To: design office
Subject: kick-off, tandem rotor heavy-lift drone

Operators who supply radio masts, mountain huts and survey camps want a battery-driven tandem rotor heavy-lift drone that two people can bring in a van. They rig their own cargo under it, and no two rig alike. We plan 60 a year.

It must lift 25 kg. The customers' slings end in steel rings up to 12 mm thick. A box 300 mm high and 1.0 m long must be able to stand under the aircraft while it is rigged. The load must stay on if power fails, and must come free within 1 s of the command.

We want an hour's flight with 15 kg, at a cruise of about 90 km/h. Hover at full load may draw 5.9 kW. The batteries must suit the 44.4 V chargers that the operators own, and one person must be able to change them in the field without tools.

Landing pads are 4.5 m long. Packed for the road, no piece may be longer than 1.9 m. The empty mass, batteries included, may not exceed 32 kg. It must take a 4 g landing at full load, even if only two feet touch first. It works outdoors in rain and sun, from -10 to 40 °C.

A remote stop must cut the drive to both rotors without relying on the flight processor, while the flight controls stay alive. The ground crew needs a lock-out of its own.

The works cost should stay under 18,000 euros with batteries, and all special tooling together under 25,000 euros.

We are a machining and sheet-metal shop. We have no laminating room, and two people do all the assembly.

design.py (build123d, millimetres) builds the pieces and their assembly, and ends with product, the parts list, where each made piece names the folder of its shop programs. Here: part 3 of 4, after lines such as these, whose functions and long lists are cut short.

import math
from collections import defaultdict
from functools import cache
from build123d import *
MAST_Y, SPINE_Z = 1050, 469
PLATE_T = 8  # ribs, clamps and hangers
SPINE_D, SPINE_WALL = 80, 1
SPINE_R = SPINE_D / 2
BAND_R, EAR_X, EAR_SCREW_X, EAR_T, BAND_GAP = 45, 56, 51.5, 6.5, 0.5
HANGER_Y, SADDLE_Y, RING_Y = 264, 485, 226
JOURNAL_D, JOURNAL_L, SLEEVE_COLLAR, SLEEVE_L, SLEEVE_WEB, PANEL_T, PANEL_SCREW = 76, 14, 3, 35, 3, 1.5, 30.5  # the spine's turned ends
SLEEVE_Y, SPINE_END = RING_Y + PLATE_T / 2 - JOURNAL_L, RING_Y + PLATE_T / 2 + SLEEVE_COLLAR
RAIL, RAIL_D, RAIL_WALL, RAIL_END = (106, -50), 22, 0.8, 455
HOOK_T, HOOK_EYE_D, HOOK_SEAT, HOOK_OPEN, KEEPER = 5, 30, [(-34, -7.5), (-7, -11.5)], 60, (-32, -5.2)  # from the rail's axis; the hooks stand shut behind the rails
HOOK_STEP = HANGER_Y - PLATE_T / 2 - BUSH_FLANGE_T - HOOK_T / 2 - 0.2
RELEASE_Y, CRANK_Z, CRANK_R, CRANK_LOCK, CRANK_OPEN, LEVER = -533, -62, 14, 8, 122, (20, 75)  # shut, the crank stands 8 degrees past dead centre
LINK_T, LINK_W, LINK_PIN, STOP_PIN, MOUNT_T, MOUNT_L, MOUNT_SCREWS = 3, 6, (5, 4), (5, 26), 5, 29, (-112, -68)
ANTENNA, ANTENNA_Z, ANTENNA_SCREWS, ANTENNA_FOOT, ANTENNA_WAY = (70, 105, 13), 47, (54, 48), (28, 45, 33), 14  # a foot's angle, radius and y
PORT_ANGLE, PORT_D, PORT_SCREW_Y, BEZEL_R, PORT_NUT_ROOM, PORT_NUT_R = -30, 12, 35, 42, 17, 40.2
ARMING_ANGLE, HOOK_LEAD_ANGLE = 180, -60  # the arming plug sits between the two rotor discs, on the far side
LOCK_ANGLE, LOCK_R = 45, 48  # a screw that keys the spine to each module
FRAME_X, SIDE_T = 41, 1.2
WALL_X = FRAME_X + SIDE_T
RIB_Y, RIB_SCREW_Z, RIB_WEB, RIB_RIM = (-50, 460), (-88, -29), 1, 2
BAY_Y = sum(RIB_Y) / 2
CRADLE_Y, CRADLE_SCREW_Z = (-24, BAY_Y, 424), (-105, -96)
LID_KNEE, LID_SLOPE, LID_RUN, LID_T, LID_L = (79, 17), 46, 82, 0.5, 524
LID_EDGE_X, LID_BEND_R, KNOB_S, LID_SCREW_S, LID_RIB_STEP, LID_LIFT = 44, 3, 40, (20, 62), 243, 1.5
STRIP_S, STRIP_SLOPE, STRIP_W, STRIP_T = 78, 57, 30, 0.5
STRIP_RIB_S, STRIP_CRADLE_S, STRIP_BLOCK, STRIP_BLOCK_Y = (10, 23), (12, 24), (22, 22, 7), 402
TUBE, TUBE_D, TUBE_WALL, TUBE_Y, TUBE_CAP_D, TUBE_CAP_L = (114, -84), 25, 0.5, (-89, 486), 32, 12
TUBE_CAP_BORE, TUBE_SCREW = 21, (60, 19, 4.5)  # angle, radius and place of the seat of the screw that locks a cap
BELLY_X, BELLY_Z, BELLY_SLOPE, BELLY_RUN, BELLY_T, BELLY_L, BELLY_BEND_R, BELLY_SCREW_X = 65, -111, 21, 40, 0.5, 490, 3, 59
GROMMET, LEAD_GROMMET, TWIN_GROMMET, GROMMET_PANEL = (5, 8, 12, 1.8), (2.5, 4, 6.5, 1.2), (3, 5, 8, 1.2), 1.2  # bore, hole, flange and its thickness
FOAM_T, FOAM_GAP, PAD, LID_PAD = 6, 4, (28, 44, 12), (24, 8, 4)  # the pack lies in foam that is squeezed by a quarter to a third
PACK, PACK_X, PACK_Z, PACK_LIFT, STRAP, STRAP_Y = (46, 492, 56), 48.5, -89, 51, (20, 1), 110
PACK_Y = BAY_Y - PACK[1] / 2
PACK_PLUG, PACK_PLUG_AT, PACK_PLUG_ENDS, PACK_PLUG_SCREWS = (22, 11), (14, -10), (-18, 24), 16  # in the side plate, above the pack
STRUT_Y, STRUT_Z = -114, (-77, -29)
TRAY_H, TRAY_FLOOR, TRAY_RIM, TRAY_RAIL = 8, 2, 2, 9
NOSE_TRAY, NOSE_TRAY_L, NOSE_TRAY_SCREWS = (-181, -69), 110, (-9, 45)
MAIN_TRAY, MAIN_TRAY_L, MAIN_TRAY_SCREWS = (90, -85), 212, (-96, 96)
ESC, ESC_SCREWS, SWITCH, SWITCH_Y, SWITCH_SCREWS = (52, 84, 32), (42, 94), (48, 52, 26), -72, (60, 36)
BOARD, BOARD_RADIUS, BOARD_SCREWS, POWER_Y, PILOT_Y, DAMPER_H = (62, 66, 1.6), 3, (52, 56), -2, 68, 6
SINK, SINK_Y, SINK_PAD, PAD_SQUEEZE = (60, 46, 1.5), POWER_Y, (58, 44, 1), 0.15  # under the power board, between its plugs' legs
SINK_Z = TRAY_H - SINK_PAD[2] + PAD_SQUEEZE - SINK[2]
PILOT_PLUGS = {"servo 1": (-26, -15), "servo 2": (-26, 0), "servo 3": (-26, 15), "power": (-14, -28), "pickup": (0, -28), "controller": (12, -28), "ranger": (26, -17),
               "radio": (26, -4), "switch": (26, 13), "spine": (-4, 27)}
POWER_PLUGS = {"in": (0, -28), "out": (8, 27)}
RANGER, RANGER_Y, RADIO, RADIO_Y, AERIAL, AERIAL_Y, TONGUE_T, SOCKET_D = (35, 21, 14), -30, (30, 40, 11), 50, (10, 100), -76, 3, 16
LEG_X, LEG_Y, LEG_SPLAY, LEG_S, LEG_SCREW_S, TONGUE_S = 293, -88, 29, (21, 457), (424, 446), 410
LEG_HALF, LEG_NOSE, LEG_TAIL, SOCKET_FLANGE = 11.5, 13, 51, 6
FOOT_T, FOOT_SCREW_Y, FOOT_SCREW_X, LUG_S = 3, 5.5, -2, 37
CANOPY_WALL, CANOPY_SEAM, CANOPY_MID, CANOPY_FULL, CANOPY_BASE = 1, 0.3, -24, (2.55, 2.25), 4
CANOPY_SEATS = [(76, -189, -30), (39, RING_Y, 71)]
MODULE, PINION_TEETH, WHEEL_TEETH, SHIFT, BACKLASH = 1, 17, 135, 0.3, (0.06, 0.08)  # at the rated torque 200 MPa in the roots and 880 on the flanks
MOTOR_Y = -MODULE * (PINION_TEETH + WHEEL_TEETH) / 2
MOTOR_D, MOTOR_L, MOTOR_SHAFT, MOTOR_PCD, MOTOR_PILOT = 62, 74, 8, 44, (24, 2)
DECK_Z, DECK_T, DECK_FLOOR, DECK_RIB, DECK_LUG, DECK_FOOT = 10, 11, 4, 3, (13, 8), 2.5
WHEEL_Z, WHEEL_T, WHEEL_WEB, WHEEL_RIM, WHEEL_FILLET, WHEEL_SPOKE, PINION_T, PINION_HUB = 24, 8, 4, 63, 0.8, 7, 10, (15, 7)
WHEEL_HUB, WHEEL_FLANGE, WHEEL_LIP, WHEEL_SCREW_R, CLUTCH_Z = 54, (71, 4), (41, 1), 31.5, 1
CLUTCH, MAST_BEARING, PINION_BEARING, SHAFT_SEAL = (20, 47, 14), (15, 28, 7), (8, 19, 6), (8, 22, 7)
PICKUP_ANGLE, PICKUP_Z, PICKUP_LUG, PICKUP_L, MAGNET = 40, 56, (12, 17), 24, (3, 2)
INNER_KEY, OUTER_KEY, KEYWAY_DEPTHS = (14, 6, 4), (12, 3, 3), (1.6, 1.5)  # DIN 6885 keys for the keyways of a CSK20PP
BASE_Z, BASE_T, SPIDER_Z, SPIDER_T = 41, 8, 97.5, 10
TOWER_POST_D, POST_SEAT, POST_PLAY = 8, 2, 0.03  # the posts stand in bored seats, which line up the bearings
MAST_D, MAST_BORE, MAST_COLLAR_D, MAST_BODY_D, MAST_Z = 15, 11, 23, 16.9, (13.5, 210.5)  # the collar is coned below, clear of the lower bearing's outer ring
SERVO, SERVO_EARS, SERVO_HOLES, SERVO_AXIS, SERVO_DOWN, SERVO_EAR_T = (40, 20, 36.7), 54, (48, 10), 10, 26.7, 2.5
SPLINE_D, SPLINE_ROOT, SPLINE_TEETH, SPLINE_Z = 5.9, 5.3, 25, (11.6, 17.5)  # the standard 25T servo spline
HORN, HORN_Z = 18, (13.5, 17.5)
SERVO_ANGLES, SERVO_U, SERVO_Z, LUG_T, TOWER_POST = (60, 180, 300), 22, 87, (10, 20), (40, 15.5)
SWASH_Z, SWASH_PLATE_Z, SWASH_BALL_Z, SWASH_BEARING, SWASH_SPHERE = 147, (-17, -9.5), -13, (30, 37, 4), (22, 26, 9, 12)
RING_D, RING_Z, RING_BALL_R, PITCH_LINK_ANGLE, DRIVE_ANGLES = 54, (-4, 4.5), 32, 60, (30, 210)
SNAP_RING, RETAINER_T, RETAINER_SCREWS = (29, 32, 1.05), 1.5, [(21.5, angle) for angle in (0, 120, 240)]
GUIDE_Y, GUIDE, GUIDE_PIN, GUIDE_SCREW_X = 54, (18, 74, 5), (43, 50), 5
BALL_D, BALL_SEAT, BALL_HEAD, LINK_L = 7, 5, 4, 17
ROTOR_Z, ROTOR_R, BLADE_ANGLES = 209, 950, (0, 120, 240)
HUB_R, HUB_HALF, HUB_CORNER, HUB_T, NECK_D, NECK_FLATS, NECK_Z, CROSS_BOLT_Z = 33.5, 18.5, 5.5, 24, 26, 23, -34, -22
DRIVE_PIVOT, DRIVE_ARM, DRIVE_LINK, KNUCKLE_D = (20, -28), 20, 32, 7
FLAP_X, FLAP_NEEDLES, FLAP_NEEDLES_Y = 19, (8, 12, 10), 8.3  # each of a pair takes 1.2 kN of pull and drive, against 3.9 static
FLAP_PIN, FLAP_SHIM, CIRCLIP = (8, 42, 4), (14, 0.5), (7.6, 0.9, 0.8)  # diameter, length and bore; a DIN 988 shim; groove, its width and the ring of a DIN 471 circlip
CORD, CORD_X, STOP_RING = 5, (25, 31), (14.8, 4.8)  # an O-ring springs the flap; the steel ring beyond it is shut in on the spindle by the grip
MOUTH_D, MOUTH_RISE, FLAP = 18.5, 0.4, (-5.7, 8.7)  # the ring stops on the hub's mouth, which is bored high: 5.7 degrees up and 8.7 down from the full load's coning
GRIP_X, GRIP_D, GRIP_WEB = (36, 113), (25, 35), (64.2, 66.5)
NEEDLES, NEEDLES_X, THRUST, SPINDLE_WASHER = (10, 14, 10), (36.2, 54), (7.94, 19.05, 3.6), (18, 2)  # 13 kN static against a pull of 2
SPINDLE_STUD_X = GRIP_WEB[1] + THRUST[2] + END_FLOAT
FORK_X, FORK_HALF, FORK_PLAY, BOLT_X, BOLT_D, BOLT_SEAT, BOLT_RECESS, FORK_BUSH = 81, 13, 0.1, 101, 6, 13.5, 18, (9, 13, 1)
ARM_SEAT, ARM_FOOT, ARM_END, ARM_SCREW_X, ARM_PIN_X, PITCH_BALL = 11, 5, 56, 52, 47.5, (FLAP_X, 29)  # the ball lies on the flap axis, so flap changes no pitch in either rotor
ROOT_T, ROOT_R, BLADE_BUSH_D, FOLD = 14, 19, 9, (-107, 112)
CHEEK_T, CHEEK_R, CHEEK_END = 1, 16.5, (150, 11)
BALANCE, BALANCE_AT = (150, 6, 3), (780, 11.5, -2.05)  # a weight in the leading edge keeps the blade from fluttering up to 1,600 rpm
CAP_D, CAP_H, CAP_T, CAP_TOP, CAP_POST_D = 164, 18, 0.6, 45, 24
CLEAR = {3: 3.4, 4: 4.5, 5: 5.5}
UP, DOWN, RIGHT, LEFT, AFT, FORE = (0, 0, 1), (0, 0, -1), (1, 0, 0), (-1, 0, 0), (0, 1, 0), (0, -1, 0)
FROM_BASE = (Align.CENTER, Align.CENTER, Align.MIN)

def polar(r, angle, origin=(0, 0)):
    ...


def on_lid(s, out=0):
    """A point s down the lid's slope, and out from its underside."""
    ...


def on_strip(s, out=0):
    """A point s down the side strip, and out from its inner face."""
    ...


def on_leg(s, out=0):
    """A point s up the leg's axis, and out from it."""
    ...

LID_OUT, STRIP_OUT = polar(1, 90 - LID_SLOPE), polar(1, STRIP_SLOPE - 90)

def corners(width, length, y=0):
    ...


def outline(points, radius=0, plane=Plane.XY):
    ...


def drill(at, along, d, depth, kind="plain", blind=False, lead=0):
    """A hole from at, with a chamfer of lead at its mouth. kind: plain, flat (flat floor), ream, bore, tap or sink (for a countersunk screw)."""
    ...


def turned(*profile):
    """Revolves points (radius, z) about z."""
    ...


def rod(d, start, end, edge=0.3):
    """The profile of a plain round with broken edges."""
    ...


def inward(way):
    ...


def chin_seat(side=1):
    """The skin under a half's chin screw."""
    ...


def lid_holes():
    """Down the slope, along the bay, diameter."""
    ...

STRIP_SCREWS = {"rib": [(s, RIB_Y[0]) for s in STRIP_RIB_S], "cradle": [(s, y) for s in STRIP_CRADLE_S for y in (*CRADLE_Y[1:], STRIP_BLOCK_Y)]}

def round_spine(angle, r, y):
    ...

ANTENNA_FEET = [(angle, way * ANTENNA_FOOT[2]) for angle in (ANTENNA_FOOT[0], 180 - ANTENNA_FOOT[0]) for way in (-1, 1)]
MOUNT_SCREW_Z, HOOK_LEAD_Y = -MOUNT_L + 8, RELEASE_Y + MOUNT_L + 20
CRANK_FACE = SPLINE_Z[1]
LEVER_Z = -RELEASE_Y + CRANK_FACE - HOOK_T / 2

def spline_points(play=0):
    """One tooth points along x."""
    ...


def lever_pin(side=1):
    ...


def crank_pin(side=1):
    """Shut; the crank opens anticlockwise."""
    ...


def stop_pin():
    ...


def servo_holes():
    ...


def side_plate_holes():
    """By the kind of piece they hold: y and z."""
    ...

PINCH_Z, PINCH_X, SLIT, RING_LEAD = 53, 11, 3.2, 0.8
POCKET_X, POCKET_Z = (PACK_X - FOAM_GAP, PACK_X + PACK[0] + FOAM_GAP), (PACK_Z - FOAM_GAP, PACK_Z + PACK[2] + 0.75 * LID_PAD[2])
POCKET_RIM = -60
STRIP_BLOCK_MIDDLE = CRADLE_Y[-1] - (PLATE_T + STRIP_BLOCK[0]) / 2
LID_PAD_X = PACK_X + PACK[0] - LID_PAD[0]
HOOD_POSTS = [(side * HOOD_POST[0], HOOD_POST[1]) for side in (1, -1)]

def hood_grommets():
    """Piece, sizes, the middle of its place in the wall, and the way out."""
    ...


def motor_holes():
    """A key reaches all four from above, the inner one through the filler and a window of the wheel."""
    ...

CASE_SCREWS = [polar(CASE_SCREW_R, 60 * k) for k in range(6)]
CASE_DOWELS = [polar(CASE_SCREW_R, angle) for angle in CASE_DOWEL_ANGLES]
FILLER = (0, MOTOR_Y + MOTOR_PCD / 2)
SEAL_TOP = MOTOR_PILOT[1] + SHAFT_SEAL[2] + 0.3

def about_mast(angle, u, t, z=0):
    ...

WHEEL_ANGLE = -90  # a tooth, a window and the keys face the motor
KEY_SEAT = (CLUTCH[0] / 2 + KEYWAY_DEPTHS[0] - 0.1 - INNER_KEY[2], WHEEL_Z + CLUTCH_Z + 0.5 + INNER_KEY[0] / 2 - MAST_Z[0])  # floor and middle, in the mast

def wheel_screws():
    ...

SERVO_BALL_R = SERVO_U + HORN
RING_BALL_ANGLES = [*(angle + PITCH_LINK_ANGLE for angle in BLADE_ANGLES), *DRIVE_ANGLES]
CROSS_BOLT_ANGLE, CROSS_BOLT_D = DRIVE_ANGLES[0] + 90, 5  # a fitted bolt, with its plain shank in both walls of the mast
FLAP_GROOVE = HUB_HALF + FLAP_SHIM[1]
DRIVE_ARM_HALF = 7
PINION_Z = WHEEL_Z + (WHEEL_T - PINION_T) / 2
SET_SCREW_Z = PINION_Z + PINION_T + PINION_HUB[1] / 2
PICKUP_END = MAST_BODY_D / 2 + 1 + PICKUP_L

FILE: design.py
def make_servo_case():
    middle = SERVO_AXIS - SERVO[0] / 2
    with BuildPart() as case:
        with BuildSketch(Plane.XY.offset(-SERVO_DOWN)), Locations((middle, 0)):
            RectangleRounded(*SERVO[:2], 1)
        extrude(amount=SERVO[2])
        with BuildSketch():
            with Locations((middle, 0)):
                RectangleRounded(SERVO_EARS, SERVO[1], 1.5)
            with Locations(*servo_holes()):
                Circle(CLEAR[3] / 2, mode=Mode.SUBTRACT)
        extrude(amount=SERVO_EAR_T)
        Cylinder(6.5, SPLINE_Z[0], align=FROM_BASE)
        with Locations((0, 0, 3)):
            Cylinder(SPLINE_D / 2 + 0.03, SPLINE_Z[0], align=FROM_BASE, mode=Mode.SUBTRACT)
            Cylinder(6.1, 3.2, align=FROM_BASE, mode=Mode.SUBTRACT)
    return case.part


def make_servo_output():
    with BuildPart() as output:
        turned(*rod(SPLINE_D, 3.1, SPLINE_Z[0]))
        turned(*rod(12, 3.1, 6.1))  # its output gear
        extrude(outline(spline_points(), plane=Plane.XY.offset(SPLINE_Z[0] - 1)), SPLINE_Z[1] - SPLINE_Z[0] + 1)
    return output.part


def make_hook_servo_output():
    with BuildPart() as output:
        add(make_servo_output())
        drill((0, 0, SPLINE_Z[1]), DOWN, 3, 7, "flat")
    return output.part


def make_servo_horn():
    with BuildPart() as horn:
        with BuildSketch(Plane.XY.offset(HORN_Z[0])):
            Circle(5.5)
            SlotCenterPoint((HORN / 2, 0), (HORN, 0), 7)
            Circle(SPLINE_D / 2, mode=Mode.SUBTRACT)
            with Locations((HORN, 0)):
                Circle(1.5, mode=Mode.SUBTRACT)
        extrude(amount=HORN_Z[1] - HORN_Z[0])
    return horn.part


def cased(size, flange, holes, fins=0):
    """A unit in a case on a thin mounting flange."""
    with BuildPart() as unit:
        with BuildSketch():
            RectangleRounded(*flange, 3)
            with Locations(*corners(*holes)):
                Circle(CLEAR[3] / 2, mode=Mode.SUBTRACT)
        extrude(amount=2)
        with BuildSketch():
            RectangleRounded(*size[:2], 3)
        extrude(amount=size[2])
        if fins:
            with Locations((0, -12, size[2])), GridLocations(5, 0, fins, 1):
                Box(3, size[1] - 20, 14, mode=Mode.SUBTRACT)
    return unit.part


def make_speed_controller():
    return cased(ESC, (ESC[0], ESC_SCREWS[1] + 9), ESC_SCREWS, 9)


def make_power_switch():
    return cased(SWITCH, (SWITCH_SCREWS[0] + 8, SWITCH[1]), SWITCH_SCREWS)


def make_pack_socket():
    """The face of its flange lies at z = 0."""
    with BuildPart() as socket:
        with BuildSketch(Plane.XY.offset(4)):
            RectangleRounded(*PACK_PLUG, 2)
        extrude(amount=PACK_PLUG_ENDS[0] - 4)
        with BuildSketch():
            SlotOverall(2 * PACK_PLUG_SCREWS + 8, PACK_PLUG[1] + 3)
            with GridLocations(2 * PACK_PLUG_SCREWS, 0, 2, 1):
                Circle(1.5, mode=Mode.SUBTRACT)
        extrude(amount=-4)
        with BuildSketch(Plane.XY.offset(4)):
            RectangleRounded(PACK_PLUG[0] - 3, PACK_PLUG[1] - 3, 1)
        extrude(amount=-12, mode=Mode.SUBTRACT)
    return socket.part


def make_pack_plug():
    with BuildPart() as plug:
        with BuildSketch(Plane.XY.offset(4)):
            RectangleRounded(*PACK_PLUG, 2)
        extrude(amount=PACK_PLUG_ENDS[1] - 4)
        with BuildSketch(Plane.XY.offset(4)):
            RectangleRounded(PACK_PLUG[0] - 3, PACK_PLUG[1] - 3, 1)
        extrude(amount=-11.5)
    return plug.part


def make_block(size, radius):
    with BuildPart() as block:
        Box(*size, align=FROM_BASE)
        fillet(block.edges().filter_by(Axis.Z), radius)
    return block.part


def make_battery_pack():
    with BuildPart() as pack:
        Box(*PACK, align=Align.MIN)
        fillet(pack.edges().filter_by(Axis.Y), 2)
    return pack.part


def make_pack_strap():
    """Drawn tight round the pack, with a finger loop at the upper outer edge."""
    (width, thick), (across, _, high) = STRAP, PACK
    with BuildPart() as strap:
        with BuildSketch():
            with Locations((PACK_X + across + 8.5, PACK_Z + high + 3)):
                Circle(11 + thick)
                Circle(11, mode=Mode.SUBTRACT)
            with Locations((PACK_X + across / 2, PACK_Z + high / 2)):
                RectangleRounded(across + 2 * thick, high + 2 * thick, 2 + thick)
                RectangleRounded(across, high, 2, mode=Mode.SUBTRACT)
        extrude(amount=width / 2, both=True)
    return strap.part


def make_cradle_liner():
    """A strip of foam tape, at its free thickness."""
    (inner, outer), floor = POCKET_X, POCKET_Z[0]
    with BuildPart() as liner:
        with BuildSketch():
            Polygon((inner, POCKET_RIM), (inner, floor), (outer, floor), (outer, POCKET_RIM), (outer - FOAM_T, POCKET_RIM - 4), (outer - FOAM_T, floor + FOAM_T),
                    (inner + FOAM_T, floor + FOAM_T), (inner + FOAM_T, POCKET_RIM - 4), align=None)
        extrude(amount=PLATE_T / 2, both=True)
    return liner.part


TIE_REACH, TIE_Z = 6.7, 64.5

def make_cable_tie():
    """Round a tower post and the leads beside it."""
    with BuildPart() as tie:
        with BuildSketch():
            for grow, mode in ((1, Mode.ADD), (0, Mode.SUBTRACT)):
                post_r, lead_r = TOWER_POST_D / 2 + grow, 2.8 + grow
                lean = math.degrees(math.acos((post_r - lead_r) / TIE_REACH))
                with BuildSketch(mode=mode):
                    Circle(post_r)
                    with Locations((TIE_REACH, 0)):
                        Circle(lead_r)
                    Polygon(polar(post_r, -lean), polar(lead_r, -lean, (TIE_REACH, 0)), polar(lead_r, lean, (TIE_REACH, 0)), polar(post_r, lean), align=None)
        extrude(amount=1.25, both=True)
        with Locations((TIE_REACH + 5, 0)):
            Box(3.6, 4.5, 4.5)
    return tie.part


def make_aerial():
    d, length = AERIAL
    with BuildPart() as aerial:
        turned((0, -8), (2.5, -8), (3, -7.5), (3, 0), (d / 2 + 1, 0), (d / 2 + 1, 10), (d / 2, 12), (d / 2 - 1, length - 2), (d / 2 - 3, length), (0, length))
    return aerial.part


def make_grommet(bore, hole, flange, lip):
    face = GROMMET_PANEL / 2
    half = [(hole / 2, face), (flange / 2, face), (flange / 2 - 0.7, face + lip), (bore / 2, face + lip)]
    with BuildPart() as grommet:
        turned(*half, *[(r, -z) for r, z in half[::-1]])
    return grommet.part


def make_rangefinder():
    with BuildPart() as ranger:
        add(make_block(RANGER, 4))
        with Locations((-6.5, 0, RANGER[2]), (6.5, 0, RANGER[2])):
            Cylinder(5.5, 12)
    return ranger.part


def make_antenna():
    with BuildPart() as antenna:
        with BuildSketch():
            RectangleRounded(*ANTENNA[:2], 26)
        extrude(amount=ANTENNA[2])
        fillet(antenna.faces().sort_by(Axis.Z)[-1].edges(), 6)
        chamfer(antenna.faces().sort_by(Axis.Z)[0].edges(), 2)
        with Locations(*corners(*ANTENNA_SCREWS)):
            Cylinder(1.5, 14, mode=Mode.SUBTRACT)
    return antenna.part


def make_panel_socket():
    """Its flange stands on z = 0; the thread, M16 x 1, points down."""
    with BuildPart() as socket:
        turned((0, -15), (SOCKET_D / 2, -15), (SOCKET_D / 2, 0), (9.5, 0), (9.5, 2), (SOCKET_D / 2, 2), (SOCKET_D / 2, 7), (6, 7), (6, 1), (0, 1))
    return socket.part


def make_panel_plug():
    with BuildPart() as plug:
        turned((0, 1), (5.9, 1), (5.9, 7), (SOCKET_D / 2, 7), (SOCKET_D / 2, 2.5), (9.5, 2.5), (9.5, 15), (7, 17), (5, 26), (0, 26))
    return plug.part


def make_service_socket():
    with BuildPart() as socket:
        turned((0, -14), (PORT_D / 2, -14), (PORT_D / 2, 0), (7.5, 0), (7.5, 1), (0, 1))
        with BuildSketch(Plane.XY.offset(1)):
            SlotOverall(8.4, 2.6, rotation=90)
        extrude(amount=-7, mode=Mode.SUBTRACT)
    return socket.part


def make_arming_socket():
    """Its flange stands on z = 0; both threads are M12 x 1."""
    with BuildPart() as socket:
        turned((0, -14), (PORT_D / 2 - 2, -14), (PORT_D / 2 - 2, -8), (PORT_D / 2, -8), (PORT_D / 2, 0), (7.5, 0), (7.5, 2), (PORT_D / 2, 2), (PORT_D / 2, 7), (4.5, 7), (4.5, 1), (0, 1))
    return socket.part


def make_arming_plug():
    """A low cap that closes both loops. Its ring screws onto the socket, and nothing hangs from it."""
    with BuildPart() as plug:
        turned((0, 1), (4.4, 1), (4.4, 7), (PORT_D / 2, 7), (PORT_D / 2, 2.5), (7.5, 2.5), (7.5, 11), (6, 13), (0, 13))
    return plug.part


KNOB_D, KNOB_H, KNOB_HUB, KNOB_STUD = 26, 24, 9, 10


def make_knob():
    with BuildPart() as knob:
        with BuildSketch(Plane.XY.offset(KNOB_H - 8)) as star:
            Circle(KNOB_D / 2)
            with PolarLocations(KNOB_D * 0.72, 5):
                Circle(KNOB_D * 0.3, mode=Mode.SUBTRACT)
            fillet(star.vertices(), 2)
        extrude(amount=8)
        fillet(knob.faces().sort_by(Axis.Z)[-1].edges(), 1.2)
        turned((0, -KNOB_STUD), (2, -KNOB_STUD), (2.5, 0.5 - KNOB_STUD), (2.5, 0), (KNOB_HUB / 2, 0), (KNOB_HUB / 2, 12), (7, KNOB_H - 8), (0, KNOB_H - 8))
    return knob.part


# ---------------------------------------------------------------- where each copy goes, and in which order

PLACES, BODIES = defaultdict(list), defaultdict(list, frame=[])
JOINS, JOINTS, LOOPS, COUPLES, DRIVES, STOPS, CABLES = [], [], [], [], [], [], []


def at(point, z=UP, x=None):
    return Plane(point, x_dir=x, z_dir=z).location


def section(y, side=1):
    """The frame of a piece that is drawn as a cross-section, on the right (1) or left (-1)."""
    return Pos(0, y, 0) * Rot(0, 0, 90 - 90 * side) * Rot(90, 0, 0)


def listed(vector):
    return [round(v, 4) for v in vector]


class Bench:
    """Steps of assembly in one frame of reference; what is put there belongs to one body unless another is named."""

    def __init__(self, place=Location(), body="frame", steps=None):
        self.place, self.body, self.steps = place, body, [] if steps is None else steps

    def moved(self, place=Location(), body=None):
        return Bench(self.place * place, body or self.body, self.steps)

    def aside(self, place=Location(), body=None):
        return Bench(self.place * place, body or self.body)

    def point(self, point):
        return listed((self.place * Pos(*point)).position)

    def way(self, way, place=Location()):
        return listed((self.place * place * Pos(*way)).position - (self.place * place).position)

    def copy(self, piece, place, body):
        PLACES[piece].append(self.place * place)
        BODIES[body or self.body].append(f"{piece}-{len(PLACES[piece])}")
        return BODIES[body or self.body][-1]

    def put(self, piece, *places, way=UP, travel=40, body=None, **joins):
        """Copies that come from way, in their own coordinates; joins are such as press="Hub-1". Gives the first one's name."""
        names, batches = [self.copy(piece, place, body) for place in places or [Location()]], defaultdict(list)
        for name, place in zip(names, places or [Location()]):
            batches[tuple(self.way(way, place))].append(name)
            JOINS.extend([name, other, how] for how, other in joins.items())
        self.steps += [{"put": batch, "from": list(side), "travel": travel} for side, batch in batches.items()]
        return names[0]

    def unit(self, place, *parts, way=UP, travel=40):
        """The parts of one bought unit, each (piece, body) or (piece, body, its own place)."""
        names = [self.copy(piece, own[0] if own else place, body) for piece, body, *own in parts]
        self.steps.append({"put": names, "from": self.way(way, place), "travel": travel})
        return names

    def fit(self, name, group, way, travel=60):
        self.steps += [{"group": name, "steps": group.steps}, {"put": ["@" + name], "from": self.way(way), "travel": travel}]

    def joint(self, name, kind, on, point, axis, **words):
        JOINTS.append({"name": name, "type": kind, "on": on, "moves": name, "at": self.point(point), "axis": self.way(axis), **words})

    def loop(self, first, second, point, axis, **words):
        LOOPS.append({"between": [first, second], "at": self.point(point), "axis": self.way(axis), **words})

    def cable(self, d, colour, *corners_passed):
        """A cable over these corners, bent round each at three and a half diameters."""
        points = [Vector(p) for p in corners_passed]
        ways = [(b - a).normalized() for a, b in zip(points, points[1:])]
        through = [(points[0], ways[0])]
        for corner, before, after in zip(points[1:], ways, ways[1:]):
            half = math.radians(before.get_angle(after) / 2)
            run, inside = 3.5 * d * math.tan(half), 3.5 * d * (1 / math.cos(half) - 1)
            through += [(corner - before * run, before), (corner + (after - before).normalized() * inside, (before + after).normalized()), (corner + after * run, after)]
        through.append((points[-1], ways[-1]))
        CABLES.append({"d": d, "finish": f"{colour} rubber", "through": [["frame", self.point(p), self.way(way)] for p, way in through]})


def link_end(bench, centre, seat, toward, ball_body, link_body, way):
    """A ball link whose ball stands on a face that looks along seat, and whose shank points at toward."""
    along, seat = (Vector(toward) - Vector(centre)).normalized(), Vector(seat)
    eye = at(centre, seat - along * seat.dot(along), along)
    return bench.unit(eye, ("Link eye", link_body), ("Link ball", ball_body, at(centre, seat)), way=way, travel=12)


def ball_screw(bench, centre, seat, body, size="Screw M3x16"):
    bench.put(size, at(Vector(centre) + Vector(seat) * BALL_HEAD, seat), body=body, travel=17)


def ball_link(bench, name, rod_piece, rod_length, low, high, way):
    """A rod with a ball link at each end; low and high are (centre, seat, body). It hangs on the low ball, and the high one closes the loop."""
    link, along = bench.aside(body=name), (Vector(high[0]) - Vector(low[0])).normalized()
    link.put(rod_piece, at((Vector(low[0]) + Vector(high[0]) + along * rod_length) / 2, along))
    link_end(link, low[0], low[1], high[0], low[2], name, LEFT)
    link_end(link, high[0], high[1], low[0], high[2], name, LEFT)
    bench.fit(name, link, way, 30)
    bench.joint(name, "ball", low[2], low[0], along, range=[-55, 55])
    bench.loop(name, high[2], high[0], along, type="ball")


def wall(module, side):
    """A side plate with all that is screwed to it from inside."""
    bench, holes, out = module.aside(), side_plate_holes(), (side, 0, 0)
    bench.put("Side plate" if side > 0 else "Side plate left", at((side * (FRAME_X + SIDE_T / 2), 0, 0), RIGHT, AFT))
    ribs = [bench.put(piece, section(y, side), way=RIGHT) for piece, y in zip(("Outer rib", "Inner rib"), RIB_Y)]
    module.ribs[side] = ribs[1]
    bench.put("Rail bush", at((side * RAIL[0], RIB_Y[1] + PLATE_T / 2, RAIL[1]), AFT), snap=ribs[1])
    for rib, y, way in zip(ribs, RIB_Y, (1, -1)):
        bench.put("Pack pad", at((side * (PACK_X + PACK[0] / 2 + 1), y + way * RIB_WEB / 2, PACK_Z + PACK[2] / 2), (0, way, 0), RIGHT), travel=15, glue=rib)
    for y in CRADLE_Y:
        seat = bench.aside()
        cradle = seat.put("Pack cradle", section(y, side))
        seat.put("Cradle liner", section(y, side), way=AFT, glue=cradle)
        if y == CRADLE_Y[-1]:
            x, z = on_strip(sum(STRIP_CRADLE_S) / 2)
            seat.put("Strip block", at((side * x, STRIP_BLOCK_MIDDLE, z), (side * STRIP_OUT[0], 0, STRIP_OUT[1]), AFT), way=LEFT, glue=cradle)
        bench.fit(f"{module.name} cradle {side} {y:g}", seat, out)
    bench.put("Canopy post", at((side * WALL_X, *holes["post"][0]), out))
    for piece, kinds in (("Lock screw M4x10", ("rib", "post")), ("Tapping screw 2.9x9.5", ("cradle",))):
        bench.put(piece, *[at((side * FRAME_X, y, z), inward(out)) for kind in kinds for y, z in holes[kind]])
    module.sockets[side] = bench.put("Pack socket", at((side * FRAME_X, *PACK_PLUG_AT), out, AFT), way=DOWN)
    bench.put("Button screw M3x5", *[at((side * WALL_X, y, z), out) for y, z in holes["plug"]])
    if side > 0:
        bench.put("Cable duct", at((FRAME_X, 0, 0), RIGHT, AFT), way=DOWN)
        bench.put("Tapping screw 2.9x6.5", *[at((WALL_X, y, z), out) for y, z in holes["duct"]])
    return bench


def gearbox(module):
    """It lifts out of the frame as one unit, after six screws; the motor comes out below with its seal and pinion, after four. The case is filled with 75 ml of fluid gear grease, in which the wheel's teeth stand 3 deep."""
    name, bench = module.name, module.aside()
    rotor, motor = f"{name} rotor", f"{name} motor"
    deck = bench.put("Gear deck", Pos(0, 0, DECK_Z))
    lower = bench.unit(Pos(0, 0, DECK_Z + DECK_T - MAST_BEARING[2]), ("Mast bearing outer", None), ("Mast bearing inner", rotor))
    bench.put("Dowel 3x8", *[Pos(x, y, BASE_Z - 4) for x, y in CASE_DOWELS], press=deck)
    drive = bench.aside(Pos(0, MOTOR_Y, 0) * Rot(0, 0, WHEEL_ANGLE))
    stator, bell = drive.unit(Pos(0, 0, DECK_Z), ("Motor stator", None), ("Motor bell", motor))
    drive.put("Shaft seal", Pos(0, 0, DECK_Z + SEAL_TOP - SHAFT_SEAL[2]), press=deck)
    pinion = drive.put("Pinion", Pos(0, 0, PINION_Z), body=motor, glue=bell)
    drive.put("Set screw M4x4", at((MOTOR_SHAFT / 2 + 3.5, 0, SET_SCREW_Z), RIGHT), body=motor)
    bench.fit(motor, drive, DOWN)
    bench.put("Screw M4x10", *[Pos(x, MOTOR_Y + y, DECK_Z + DECK_FLOOR) for x, y in motor_holes()], travel=60)

    shaft = bench.aside(Rot(0, 0, WHEEL_ANGLE), rotor)
    mast = shaft.put("Mast", Pos(0, 0, MAST_Z[0]))
    shaft.put("Inner key", at((KEY_SEAT[0], 0, MAST_Z[0] + KEY_SEAT[1]), RIGHT, UP), glue=mast)
    gear, middle = shaft.aside(Pos(0, 0, WHEEL_Z)), CLUTCH_Z + CLUTCH[2] / 2
    hub = gear.put("Wheel hub")
    clutch = gear.put("Sprag clutch", at((0, 0, middle - module.hand * CLUTCH[2] / 2), (0, 0, module.hand), RIGHT), way=(0, 0, -module.hand), press=hub)  # turned over for the other hand
    gear.put("Outer key", at((CLUTCH[1] / 2 - KEYWAY_DEPTHS[1], 0, middle), RIGHT, UP), way=RIGHT, glue=clutch)
    wheel = gear.put("Main wheel", way=DOWN)
    gear.put("Button screw M4x8", *[at((x, y, 0), DOWN) for x, y in wheel_screws()])
    shaft.fit(f"{name} wheel", gear, UP, 200)
    sensor = Rot(0, 0, PICKUP_ANGLE) * at((0, 0, PICKUP_Z), RIGHT)
    shaft.moved(Rot(0, 0, -WHEEL_ANGLE)).put("Magnet", sensor * Pos(0, 0, MAST_BODY_D / 2 - MAGNET[1]), glue=mast)
    bench.fit(f"{name} mast", shaft, UP)

    floor = bench.aside()
    base = floor.put("Tower base", Pos(0, 0, BASE_Z))
    steady, _ = floor.unit(Pos(0, MOTOR_Y, BASE_Z), ("Pinion bearing outer", None), ("Pinion bearing inner", motor), way=DOWN)
    floor.put("Speed pickup", sensor * Pos(0, 0, PICKUP_END))
    floor.put("Thin nut M6", sensor * Pos(0, 0, PICKUP_LUG[1]), travel=20)
    bench.fit(f"{name} tower base", floor, UP, 180)
    bench.put("Button screw M4x16", *[Pos(x, y, BASE_Z + BASE_T) for x, y in CASE_SCREWS])
    bench.put("Button screw M6x8", Pos(*FILLER, BASE_Z + BASE_T))
    seats = [Rot(0, 0, angle) * at((SERVO_U, LUG_T[1] + SERVO_EAR_T, SERVO_Z), FORE, UP) for angle in SERVO_ANGLES]
    for k, seat in enumerate(seats, 1):
        servo = f"{name} servo {k}"
        case, output, _ = bench.unit(seat, ("Servo case", None), ("Servo output", servo), ("Servo horn", servo, seat * Rot(0, 0, -90)), way=RIGHT, travel=170)
        bench.moved(seat).joint(servo, "hinge", "frame", (0, 0, HORN_Z[1]), UP, range=[-45, 45])
        DRIVES.append({"joint": servo, "by": [case, output], "rated": 3, "peak": 5, "speed": 600})
    bench.put("Screw M3x8", *[seat * at((x, y, 0), DOWN) for seat in seats for x, y in servo_holes() if x < 0], travel=12)
    for angle in SERVO_ANGLES:
        column = bench.moved(Rot(0, 0, angle) * Pos(*TOWER_POST))
        tube_name = column.put("Tower post", Pos(0, 0, BASE_Z + BASE_T))
        if angle in SERVO_ANGLES[:2]:
            column.put("Cable tie", Pos(0, 0, TIE_Z), tie=tube_name)
    top = bench.aside(Pos(0, 0, SPIDER_Z))
    spider = top.put("Bearing spider")
    upper = top.unit(Location(), ("Mast bearing outer", None), ("Mast bearing inner", rotor), way=DOWN)
    bench.fit(f"{name} spider", top, UP, 125)
    bench.put("Screw M4x65", *[Pos(about_mast(angle, *TOWER_POST, SPIDER_Z + SPIDER_T)) for angle in SERVO_ANGLES], travel=80)
    bench.put("Screw M3x8", *[seat * at((x, y, 0), DOWN) for seat in seats for x, y in servo_holes() if x > 0], travel=12)
    JOINS.extend([[lower[0], deck, "press"], [upper[0], spider, "press"], [steady, base, "press"], [clutch, mast, "press"], [lower[1], mast, "glue"], [upper[1], mast, "glue"]])

    bench.joint(rotor, "hinge", "frame", (0, 0, ROTOR_Z), (0, 0, module.hand))
    bench.joint(motor, "hinge", "frame", (0, MOTOR_Y, DECK_Z), (0, 0, module.hand))
    COUPLES.append({"follows": motor, "drive": rotor, "ratio": -WHEEL_TEETH / PINION_TEETH, "between": [pinion, wheel]})
    DRIVES.append({"joint": rotor, "by": [stator, bell], "rated": 24, "peak": 30, "speed": 7260})
    return bench


def swashplate(module):
    """Three servos lift and tilt the fixed ring; the guide keeps it from turning."""
    name, (_, top) = module.name, SWASH_PLATE_Z
    lift, tilt, spin = (f"{name} swash {word}" for word in ("lift", "tilt", "spin"))
    plate, foot = module.aside(Pos(0, 0, SWASH_Z), tilt), top - SWASH_BEARING[2]
    turning = plate.put("Turning ring")
    race, _ = plate.unit(Location(), ("Swash race", None), ("Swash ball", lift))
    plate.put("Swash retainer", Pos(0, 0, top), way=DOWN, body=spin)
    outer, inner = plate.unit(Pos(0, 0, foot), ("Swash bearing outer", spin), ("Swash bearing inner", None), way=DOWN)
    plate.put("Snap ring", Pos(0, 0, foot - SNAP_RING[2]), way=DOWN, snap=turning)
    ring = plate.aside(body=spin)
    fixed = ring.put("Fixed ring")
    ring.put("Dowel 4x20", at((0, GUIDE_PIN[0], 0), AFT), press=fixed)
    plate.fit(f"{name} fixed ring", ring, DOWN)
    plate.put("Button screw M3x6", *[Pos(*polar(*place), top + RETAINER_T) for place in RETAINER_SCREWS], body=spin)
    JOINS.extend([a, b, "glue"] for a, b in ((race, turning), (inner, turning), (outer, fixed)))
    module.fit(f"{name} swashplate", plate, UP, 90)
    module.put("Swash guide", at((0, GUIDE_Y, SPIDER_Z), AFT, LEFT))
    module.put("Screw M3x10", *[at((x, GUIDE_Y + GUIDE[2], SPIDER_Z + SPIDER_T / 2), AFT) for x in (-GUIDE_SCREW_X, GUIDE_SCREW_X)])
    plate.joint(lift, "slide", f"{name} rotor", (0, 0, 0), UP, range=[-10, 10])
    plate.joint(tilt, "ball", lift, (0, 0, 0), UP, range={"tilt": [-10, 10], "lean": [-10, 10], "turn": [-2, 2]})
    plate.joint(spin, "hinge", tilt, (0, 0, 0), (0, 0, -module.hand))
    plate.loop("frame", spin, (0, GUIDE_Y + GUIDE[2] / 2, 0), AFT, type="slot", along=plate.way(UP))

    for k, angle in enumerate(SERVO_ANGLES, 1):
        bench = module.moved(Rot(0, 0, angle))
        low, high = ((SERVO_BALL_R, 0, SERVO_Z), FORE, f"{name} servo {k}"), ((SERVO_BALL_R, 0, SWASH_Z + SWASH_BALL_Z), RIGHT, spin)
        ball_link(bench, f"{name} push rod {k}", "Rod M3x30", 30, low, high, RIGHT)
        ball_screw(bench, *low, "Screw M3x12")
        ball_screw(bench, *high)


def head(module):
    """Each spindle flaps in two greased needle bearings, against an O-ring. The head lifts off whole, after the cross bolt and five ball screws."""
    name = module.name
    rotor, ring = f"{name} rotor", f"{name} swash tilt"
    bench = module.aside(Pos(0, 0, ROTOR_Z), rotor)
    hub = bench.put("Rotor hub")

    def both_ends(y):
        return [at((FLAP_X, side * y, 0), (0, side, 0), RIGHT) for side in (1, -1)]

    for k, angle in enumerate(BLADE_ANGLES, 1):
        flap, arm = f"{name} flap {k}", bench.moved(Rot(0, 0, angle))
        arm.put("Flap bearing", *both_ends(FLAP_NEEDLES_Y), travel=12, press=hub)
        eye = arm.aside(body=flap)
        spindle = eye.put("Spindle", at((0, 0, 0), RIGHT, DOWN))
        cord = eye.put("O-ring", at((sum(CORD_X) / 2, 0, 0), RIGHT), travel=60)
        stop = eye.put("Stop ring", at((CORD_X[1], 0, 0), RIGHT), travel=60)
        arm.fit(f"{name} spindle {angle}", eye, RIGHT)
        pin = arm.put("Flap pin", at((FLAP_X, 0, 0), AFT), travel=45, body=flap, press=spindle)
        arm.put("Flap shim", *both_ends(HUB_HALF), travel=5)
        arm.put("Circlip", *both_ends(FLAP_GROOVE + CIRCLIP[1] - CIRCLIP[2]), travel=5, body=flap, snap=pin)
        arm.joint(flap, "hinge", rotor, (FLAP_X, 0, 0), FORE, range=list(FLAP), holds_by=[cord, hub])
        STOPS.extend({"joint": flap, "at": end, "between": [stop, hub]} for end in FLAP)

    module.grips = []
    for k, angle in enumerate(BLADE_ANGLES, 1):
        flap, pitch = f"{name} flap {k}", f"{name} pitch {k}"
        arm = bench.moved(Rot(0, 0, angle), flap)
        group = arm.aside(body=pitch)
        grip = group.put("Grip")
        for x in NEEDLES_X[::-1]:
            group.put("Needle bearing", at((x, 0, 0), RIGHT), way=DOWN, press=grip)
        group.put("Dowel 2.5x8", at((ARM_PIN_X, ARM_SEAT - 4, 0), AFT), press=grip)
        group.put("Pitch arm", way=AFT)
        group.put("Screw M4x10", at((ARM_SCREW_X, ARM_SEAT + ARM_FOOT, 0), AFT))
        low = (about_mast(PITCH_LINK_ANGLE, RING_BALL_R, 0, SWASH_Z - ROTOR_Z), about_mast(PITCH_LINK_ANGLE, 1, 0), ring)
        high = ((*PITCH_BALL, 0), LEFT, pitch)
        ball_link(group, f"{name} pitch link {k}", "Rod M3x45", 45, low, high, LEFT)
        ball_screw(group, *high)
        arm.fit(pitch, group, RIGHT, 50)
        arm.unit(at((GRIP_WEB[1], 0, 0), RIGHT), ("Thrust bearing seat", pitch), ("Thrust bearing washer", None), travel=60)
        arm.put("Spindle washer", at((SPINDLE_STUD_X, 0, 0), RIGHT), travel=60)
        arm.put("Spindle nut", at((SPINDLE_STUD_X + SPINDLE_WASHER[1], 0, 0), RIGHT), travel=60)
        arm.joint(pitch, "hinge", flap, (GRIP_X[0], 0, 0), (module.hand, 0, 0), range=[-15, 25])
        module.grips.append(grip)

    ball = Vector(RING_BALL_R, 0, SWASH_Z - ROTOR_Z)
    pivot = Vector(DRIVE_PIVOT[0], 0, DRIVE_PIVOT[1])
    span = (ball - pivot).length
    fold = math.degrees(math.acos((DRIVE_ARM ** 2 + span ** 2 - DRIVE_LINK ** 2) / (2 * DRIVE_ARM * span)))
    knee = pivot + (ball - pivot).normalized().rotate(Axis.Y, -fold) * DRIVE_ARM
    for k, angle in enumerate(DRIVE_ANGLES, 1):
        upper, lower, along = f"{name} drive arm {k}", f"{name} drive link {k}", (ball - knee).normalized()
        arm, side = bench.aside(Rot(0, 0, angle), lower), bench.moved(Rot(0, 0, angle))
        knuckle = arm.put("Knuckle", at(knee, along, AFT))
        arm.put("Rod M3x16", at(ball - along * (LINK_L - 8), along))
        link_end(arm, ball, RIGHT, knee, ring, lower, LEFT)
        arm.put("Drive arm", at(pivot, (knee - pivot).cross(Vector(AFT)), knee - pivot), way=LEFT, body=upper)
        arm.put("Dowel 3x14", at(knee - Vector(0, DRIVE_ARM_HALF, 0), AFT), press=knuckle)
        side.fit(upper, arm, RIGHT)
        side.put("Dowel 3x14", at(pivot - Vector(0, DRIVE_ARM_HALF, 0), AFT), press=hub)
        side.joint(upper, "hinge", rotor, pivot, FORE, range=[-40, 40])
        side.joint(lower, "hinge", upper, knee, FORE, range=[-40, 50])
        side.loop(lower, ring, ball, along, type="ball")
    module.fit(f"{name} head", bench, UP, 90)

    top = module.moved(Pos(0, 0, ROTOR_Z), rotor)
    bolt = top.moved(Rot(0, 0, CROSS_BOLT_ANGLE))
    bolt.put("Mast bolt", at((NECK_FLATS / 2, 0, CROSS_BOLT_Z), RIGHT))
    bolt.put("Lock nut M5", at((-NECK_FLATS / 2, 0, CROSS_BOLT_Z), LEFT), travel=12)
    for angle in RING_BALL_ANGLES:
        ball_screw(top.moved(Rot(0, 0, angle)), ball, RIGHT, ring)


def trays(module):
    """Each comes out downward, after four screws."""
    nose = module.aside(Pos(0, *NOSE_TRAY))
    nose.put("Nose tray")
    nose.put("Aerial", Pos(0, AERIAL_Y, TONGUE_T))
    nose.put("Thin nut M6", at((0, AERIAL_Y, 0), DOWN))
    nose.put("Speed controller", Pos(0, 0, TRAY_H))
    nose.put("Tapping screw 2.9x9.5", *[Pos(x, y, TRAY_H + 2) for x, y in corners(*ESC_SCREWS)])
    main = module.aside(Pos(0, *MAIN_TRAY))
    floor = main.put("Avionics tray")
    main.put("Insert M3x4", *[Pos(x, y, TRAY_H) for x, y in corners(*BOARD_SCREWS, PILOT_Y)], press=floor)
    main.put("Power switch", Pos(0, SWITCH_Y, TRAY_H))
    main.put("Tapping screw 2.9x9.5", *[Pos(x, y, TRAY_H + 2) for x, y in corners(*SWITCH_SCREWS, SWITCH_Y)])
    sink = main.put("Heat sink", Pos(0, 0, SINK_Z), glue=floor)
    main.put("Thermal pad", Pos(0, SINK_Y, SINK_Z + SINK[2]), glue=sink)
    main.put("Power board", Pos(0, POWER_Y, TRAY_H))
    main.put("Tapping screw 2.9x9.5", *[Pos(x, y, TRAY_H + BOARD[2]) for x, y in corners(*BOARD_SCREWS, POWER_Y)])
    main.put("Board damper", *[Pos(x, y, TRAY_H) for x, y in corners(*BOARD_SCREWS, PILOT_Y)])
    main.put("Autopilot board", Pos(0, PILOT_Y, TRAY_H + DAMPER_H))
    main.put("Button screw M3x5", *[Pos(x, y, TRAY_H + DAMPER_H + BOARD[2]) for x, y in corners(*BOARD_SCREWS, PILOT_Y)])
    cover = main.aside()
    hood = cover.put("Avionics hood")
    for piece, _, middle, out in hood_grommets():
        cover.put(piece, at(middle, out), travel=10, snap=hood)
    main.fit(f"{module.name} hood", cover, UP)
    main.put("Tapping screw 2.9x9.5", *[at((x, y, 0), DOWN) for x, y in HOOD_POSTS])
    main.put("Rangefinder", at((0, RANGER_Y, 0), DOWN, RIGHT), glue=floor)  # this and the radio sit on mounting tape
    main.put("Radio", at((0, RADIO_Y, 0), DOWN, RIGHT), glue=floor)
    module.fit(f"{module.name} nose tray", nose, DOWN, 150)
    module.fit(f"{module.name} avionics", main, DOWN, 120)


def legs(module):
    """A leg is changed with its socket and foot."""
    for side in (1, -1):
        lean = Pos(side * LEG_X, LEG_Y, -SPINE_Z) * Rot(0, -side * LEG_SPLAY, 0)
        leg, foot = module.aside(), module.aside()
        tube_name = leg.put("Leg", lean)
        foot.put("Foot lug", section(LEG_Y, side), glue=tube_name)
        sole = Pos(side * (LEG_X + FOOT_SCREW_X), LEG_Y, -SPINE_Z)
        foot.put("Foot plate", sole, way=DOWN)
        foot.put("Countersunk screw M4x10", *[sole * at((0, y, 0), DOWN) for y in (-FOOT_SCREW_Y, FOOT_SCREW_Y)])
        down = Vector(side * math.sin(math.radians(LEG_SPLAY)), 0, -math.cos(math.radians(LEG_SPLAY)))
        leg.fit(f"{module.name} foot {side}", foot, down)
        leg.put("Leg socket right" if side > 0 else "Leg socket left", section(LEG_Y), way=(-down.X, -down.Z, 0), travel=60, glue=tube_name)
        module.fit(f"{module.name} leg {side}", leg, down, 130)
        module.put("Screw M5x20", *[at((side * (WALL_X + SOCKET_FLANGE), STRUT_Y, z), (side, 0, 0)) for z in STRUT_Z])
    (x, z), (x2, z2), y = on_leg(LEG_SCREW_S[0]), on_leg(LEG_SCREW_S[1]), LEG_Y - LEG_NOSE
    module.put("Leg tie", at((0, y, z), FORE, RIGHT))
    module.put("Button screw M4x12", *[at((side * x, y - 2, z), FORE) for side in (1, -1)], *[at((side * x2, y, z2), FORE) for side in (1, -1)], travel=14)


def through_walls(module, screw_name, places):
    module.put(screw_name, *[at((side * WALL_X, y, z), (side, 0, 0)) for side in (1, -1) for y, z in places], travel=14)


def rotor_module(name, place, hand):
    """One end of the aircraft, as it travels. hand: 1 if its rotor turns anticlockwise from above."""
    module, holes = Bench(place), side_plate_holes()
    module.name, module.hand, module.ribs, module.sockets = name, hand, {}, {}
    module.fit(f"{name} left wall", wall(module, -1), LEFT)
    module.put("Frame strut", *[at((-FRAME_X, y, z), RIGHT) for y, z in holes["strut"]])
    module.ring = module.put("Spine ring", section(RING_Y), way=RIGHT, travel=100)
    module.put("Spine saddle", section(SADDLE_Y), way=RIGHT, travel=100)
    module.fit(f"{name} right wall", wall(module, 1), RIGHT)
    through_walls(module, "Lock screw M4x10", holes["stem"])
    module.fit(f"{name} gearbox", gearbox(module), UP, 130)
    through_walls(module, "Lock screw M4x10", holes["deck"])
    trays(module)
    through_walls(module, "Tapping screw 2.9x9.5", holes["tray"])
    swashplate(module)
    head(module)
    module.put("Belly pan", section(BAY_Y), way=FORE)
    module.put("Tapping screw 2.9x9.5", *[at((side * BELLY_SCREW_X, y, BELLY_Z - BELLY_T), DOWN) for side in (1, -1) for y in CRADLE_Y])
    legs(module)
    for side in (1, -1):
        guard = module.put("Bay tube", at((side * TUBE[0], sum(TUBE_Y) / 2, TUBE[1]), AFT), travel=560, glue=module.ribs[side])
        across, up = polar(1, TUBE_SCREW[0])
        caps = [at((side * TUBE[0], y, TUBE[1]), way, (side * across, 0, up)) for y, way in zip(TUBE_Y, (AFT, FORE))]
        module.put("Tube cap", *caps, way=DOWN, travel=15, glue=guard)
        module.put("Tapping screw 2.9x6.5", *[cap * at((TUBE_SCREW[1], 0, TUBE_SCREW[2]), RIGHT) for cap in caps], travel=12)
        (x, z), out = on_strip(0, STRIP_T / 2), Vector(side * STRIP_OUT[0], 0, STRIP_OUT[1])
        x2, z2 = polar(1, STRIP_SLOPE - 180)
        module.put("Side strip", at((side * x, 0, z), out * side, (side * x2, 0, z2)), way=(0, 0, side))
        for piece, kind in (("Button screw M3x6", "rib"), ("Tapping screw 2.9x6.5", "cradle")):
            module.put(piece, *[at((side * on_strip(s, STRIP_T)[0], y, on_strip(s, STRIP_T)[1]), out) for s, y in STRIP_SCREWS[kind]])
    return module


def band(bench, y, spine):
    bench.put("Clamp band", section(y), way=AFT, travel=50, clamp=spine)
    bench.put("Screw M4x12", *[Pos(x, y, BAND_GAP + EAR_T) for x in (-EAR_SCREW_X, EAR_SCREW_X)])


RAILS = {1: "right hooks", -1: "left hooks"}


def cargo_rack(spine):
    """Both rails, with their hooks and levers."""
    rack, hangers = spine.aside(), []
    for way in (1, -1):
        hanger = rack.aside()
        truss = hanger.put("Rail hanger", section(-way * HANGER_Y, -way))
        hanger.put("Rail bush", *[at((side * RAIL[0], -way * (HANGER_Y - PLATE_T / 2), RAIL[1]), (0, way, 0)) for side in (1, -1)], snap=truss)
        hangers.append(hanger)
    rack.fit("front hanger", hangers[0], FORE)
    shafts = {side: rack.moved(section(0, side) * Pos(*RAIL), hooks) for side, hooks in RAILS.items()}
    for side, hooks in RAILS.items():
        shaft, half = shafts[side].aside(), MAST_Y - RAIL_END
        rail = shaft.put("Payload rail", at((0, 0, 0), (0, 0, side), RIGHT))
        for way in (1, -1):
            hook = shaft.put("Cargo hook", Pos(0, 0, way * HOOK_STEP), way=(0, 0, way), travel=half - HOOK_STEP + 10)
            shaft.put("Dowel 3x30", at((-HOOK_EYE_D / 2, 0, way * HOOK_STEP), RIGHT), press=hook)
        shaft.put("Rail plug", *[at((0, 0, way * half), (0, 0, way)) for way in (1, -1)], glue=rail)
        rack.fit(hooks, shaft, AFT, 360)
        shaft.joint(hooks, "hinge", "frame", (0, 0, 0), UP, range=[-1, HOOK_OPEN + 3])
    rack.fit("rear hanger", hangers[1], AFT, 360)
    for side, shaft in shafts.items():
        lever = shaft.put("Rail lever", Pos(0, 0, side * LEVER_Z), way=(0, 0, side), travel=60)
        shaft.put("Dowel 3x30", at((HOOK_EYE_D / 2, 0, side * LEVER_Z), LEFT), way=DOWN, press=lever)
    return rack

def release(spine):
    """One servo works both rails through a crank that locks past dead centre, so that the load stays on without power. It stays on the spine when the modules come off."""
    bench, axis = spine.moved(section(RELEASE_Y)), Pos(0, CRANK_Z)
    mount = bench.aside()
    bracket = mount.put("Servo bracket", glue=spine.tube)
    stop = mount.put("Dowel 5x26", Pos(stop_pin().X, stop_pin().Y, -MOUNT_T), press=bracket)
    spine.fit("servo bracket", mount, DOWN)
    bench.put("Tapping screw 2.9x6.5", *[at((*polar(SPINE_R + 3, angle), MOUNT_SCREW_Z), (*polar(1, angle), 0)) for angle in MOUNT_SCREWS])
    servo = bench.unit(axis, ("Servo case", None), ("Hook servo output", "release"), travel=100)
    bench.put("Screw M3x8", *[axis * Pos(x, y, SERVO_EAR_T) for x, y in servo_holes()])
    bench.put("Release crank", axis * Pos(0, 0, CRANK_FACE), body="release")
    bench.put("Washer M3", axis * Pos(0, 0, CRANK_FACE), body="release")
    bench.put("Button screw M3x6", axis * Pos(0, 0, CRANK_FACE + 0.5), body="release")
    bench.joint("release", "hinge", "frame", (0, CRANK_Z, CRANK_FACE), UP, range=[0, CRANK_OPEN])
    DRIVES.append({"joint": "release", "by": servo, "rated": 3, "peak": 5, "speed": 600})
    for k, (side, hooks) in enumerate(RAILS.items(), 1):
        name, face = f"release link {k}", Vector(0, 0, CRANK_FACE)
        start, end = crank_pin(side) + face, lever_pin(side) + face
        link = bench.put("Release link", at(start + Vector(0, 0, (LINK_PIN[1] - LINK_T) / 2), UP, end - start), body=name)
        bench.put("Shoulder screw", Pos(start), body="release")
        bench.put("Shoulder screw", Pos(end), body=hooks)
        bench.joint(name, "hinge", "release", start, UP, range=[-CRANK_OPEN - 15, 5])
        bench.loop(name, hooks, end, UP)
        if side > 0:
            STOPS.append({"joint": "release", "at": 0, "between": [link, stop]})


def spine_section(modules):
    bench = Bench(Pos(0, 0, SPINE_Z))
    bench.tube = bench.put("Spine tube")
    for turn in (0, 180):
        strip = bench.aside(Rot(0, turn, 0))
        JOINS.append([strip.put("Stiffener bond", glue=strip.put("Spine stiffener")), bench.tube, "glue"])
        bench.fit(f"stiffener {turn}", strip, AFT, 1540)
    ends = [Bench(module.place * at((0, SLEEVE_Y, 0), AFT, round_spine(LOCK_ANGLE, 1, 0)), steps=bench.steps) for module in modules]
    for module, end in zip(modules, ends):
        module.sleeve = end.put("Spine sleeve", way=DOWN, glue=bench.tube)
    bench.put("Grommet", at(round_spine(HOOK_LEAD_ANGLE, SPINE_R - SPINE_WALL / 2, HOOK_LEAD_Y), round_spine(HOOK_LEAD_ANGLE, 1, 0)), snap=bench.tube)
    for title, angle in (("service port", PORT_ANGLE), ("arming port", ARMING_ANGLE)):
        side = bench.moved(Rot(0, 90 - angle, 0))
        port = side.aside()
        bezel = port.put("Service bezel")
        if angle == ARMING_ANGLE:
            port.unit(Pos(0, 0, BEZEL_R), ("Arming socket", None), ("Arming plug", None))
            port.put("Arming nut", at((0, 0, PORT_NUT_R), DOWN), travel=15)
        else:
            port.put("Service socket", Pos(0, 0, BEZEL_R), glue=bezel)
        side.fit(title, port, UP)
        side.put("Tapping screw 2.9x6.5", *[Pos(0, y, BEZEL_R) for y in (-PORT_SCREW_Y, PORT_SCREW_Y)])
    puck = bench.aside()
    puck.put("Antenna saddle")
    puck.put("Antenna", Pos(0, 0, ANTENNA_Z))
    puck.put("Screw M3x8", *[at((x, y, ANTENNA_Z - 3), DOWN) for x, y in corners(*ANTENNA_SCREWS)])
    bench.fit("antenna", puck, UP)
    bench.put("Tapping screw 2.9x9.5", *[at(round_spine(angle, ANTENNA_FOOT[1], y), round_spine(angle, 1, 0)) for angle, y in ANTENNA_FEET], travel=12)

    bench.fit("cargo rack", cargo_rack(bench), DOWN)
    for y in (-HANGER_Y, HANGER_Y):
        band(bench, y, bench.tube)
    release(bench)
    for module, end in zip(modules, ends):  # last, once the harness is drawn through and soldered to its sockets
        panel, face = end.aside(), at((0, 0, -PANEL_T), DOWN, RIGHT)
        panel.put("Link panel")
        panel.unit(face, ("Panel socket", None), ("Link plug", None))
        panel.put("Panel nut", travel=25)
        end.fit(f"{module.name} link", panel, DOWN)
        end.put("Button screw M3x6", *[face * Pos(0, y) for y in (-PANEL_SCREW, PANEL_SCREW)])
    return bench


def make_ready(site, module, spine):
    """What is done at one end once the three sections are joined."""
    name, bench = module.name, Bench(module.place, steps=site.steps)

    def slide_in(title, group, side, lift):
        """It comes in from the side, under the canopy's edge, and is then lowered."""
        bench.fit(title, group, UP)
        bench.steps[-1] = {"put": bench.steps[-1]["put"], "path": [bench.way((0, 0, lift)), bench.way((side * 110, 0, 0))]}

    band(bench, SADDLE_Y, spine)
    bench.put("Screw M4x12", at(round_spine(LOCK_ANGLE, LOCK_R, RING_Y), round_spine(LOCK_ANGLE, 1, 0)))
    bench.put("Screw M4x20", at((PINCH_X, RING_Y, PINCH_Z), RIGHT))
    JOINS.append([module.ring, module.sleeve, "clamp"])
    for side, half in ((1, "Canopy right"), (-1, "Canopy left")):
        cover = bench.put(half, way=(side, 0, 0), travel=160)
        bench.put("Canopy shoulder screw", *[at((side * x, y, z), (side, 0, 0)) for x, y, z in CANOPY_SEATS])
        if side > 0:
            chin = bench.aside()
            block = chin.put("Chin block", glue=cover)
            chin.put("Insert M3x4", *[chin_seat(way).offset(-CANOPY_WALL - 0.2).location for way in (1, -1)], press=block)  # knurled and set hot
            bench.fit(f"{name} chin", chin, (-1, 0, 0.2))
        bench.put("Button screw M3x6", chin_seat(side).location)
    for side in (1, -1):
        pack = bench.aside()
        cells = pack.put("Battery pack", Pos(PACK_X if side > 0 else -PACK_X - PACK[0], PACK_Y, PACK_Z))
        for way in (1, -1):
            pack.put("Pack strap", section(BAY_Y - way * side * STRAP_Y, side), way=(0, 0, way), travel=PACK[1] / 2, tie=cells)
        slide_in(f"{name} pack {side}", pack, side, PACK_LIFT)
        bench.put("Pack plug", at((side * FRAME_X, *PACK_PLUG_AT), (side, 0, 0), AFT), travel=15, press=module.sockets[side])
        lid, out = bench.aside(section(BAY_Y, side)), (*LID_OUT, 0)
        lid.put("Lid")
        for z in (-LID_RIB_STEP, 0, LID_RIB_STEP):
            rib = lid.put("Lid rib", Pos(0, 0, z), way=inward(LID_OUT))
            lid.put("Lid pad", at((LID_PAD_X + LID_PAD[0] / 2, POCKET_Z[1], z), FORE, RIGHT), glue=rib)
        lid.put("Tapping screw 2.9x6.5", *[at((*on_lid(s, LID_T), z), out) for s, z, d in lid_holes() if d == CLEAR[3]])
        slide_in(f"{name} lid {side}", lid, side, LID_LIFT)
        bench.moved(section(BAY_Y, side)).put("Knob", *[at((*on_lid(s, LID_T), z), out) for s, z, d in lid_holes() if d == CLEAR[5]], travel=15)
    top = bench.moved(Pos(0, 0, ROTOR_Z), f"{name} rotor")
    for k, (angle, grip) in enumerate(zip(BLADE_ANGLES, module.grips), 1):
        fold, arm = f"{name} fold {k}", top.moved(Rot(0, 0, angle), f"{name} pitch {k}")
        wing = arm.aside(body=fold)
        blade = wing.put("Blade CCW" if module.hand > 0 else "Blade CW")
        cheek = wing.put("Blade cheek", *[at((0, 0, way * (ROOT_T - CHEEK_T) / 2), (0, 0, way), RIGHT) for way in (1, -1)], glue=blade)
        wing.put("Blade bush", Pos(BOLT_X, 0, -ROOT_T / 2), glue=blade)
        wing.put("Balance weight", Pos(BALANCE_AT[0], module.hand * BALANCE_AT[1], BALANCE_AT[2]), way=DOWN, glue=blade)  # its pocket is filled flush before painting
        arm.fit(fold, wing, RIGHT)
        arm.put("Fork bush", *[at((BOLT_X, 0, way * BOLT_SEAT), (0, 0, way)) for way in (1, -1)], travel=11)
        arm.put("Blade bolt", Pos(BOLT_X, 0, BOLT_SEAT + FORK_BUSH[2]), travel=50)
        arm.put("Lock nut M6", at((BOLT_X, 0, -BOLT_SEAT - FORK_BUSH[2]), DOWN), travel=12)
        arm.joint(fold, "hinge", f"{name} pitch {k}", (BOLT_X, 0, 0), (0, 0, module.hand), range=list(FOLD), holds_by=[cheek, grip])
        STOPS.extend({"joint": fold, "at": end, "between": [blade, grip]} for end in FOLD)
    top.put("Cap post", Pos(0, 0, HUB_T / 2))
    top.put("Hub cap", Pos(0, 0, CAP_TOP))
    top.put("Button screw M5x45", Pos(0, 0, CAP_TOP), travel=50)


def aircraft():
    modules = [rotor_module("front", Pos(0, -MAST_Y, SPINE_Z), 1), rotor_module("rear", Pos(0, MAST_Y, SPINE_Z) * Rot(0, 0, 180), -1)]
    site, spine = Bench(), spine_section(modules)
    site.fit("front module", modules[0], FORE)
    site.fit("spine", spine, AFT, 340)
    site.fit("rear module", modules[1], AFT, 340)
    for module in modules:
        make_ready(site, module, spine.tube)
        wiring(module)
    spine_wiring(spine)
    return site.steps


def down_to(plug, height):
    """The last two corners of a cable that comes down into a socket of the autopilot or the power board."""
    (x, y), board_y, lift = (PILOT_PLUGS[plug], PILOT_Y, DAMPER_H) if plug in PILOT_PLUGS else (POWER_PLUGS[plug], POWER_Y, 0)
    return [(x, MAIN_TRAY[0] + board_y + y, z) for z in (height, MAIN_TRAY[1] + TRAY_H + lift + BOARD[2])]
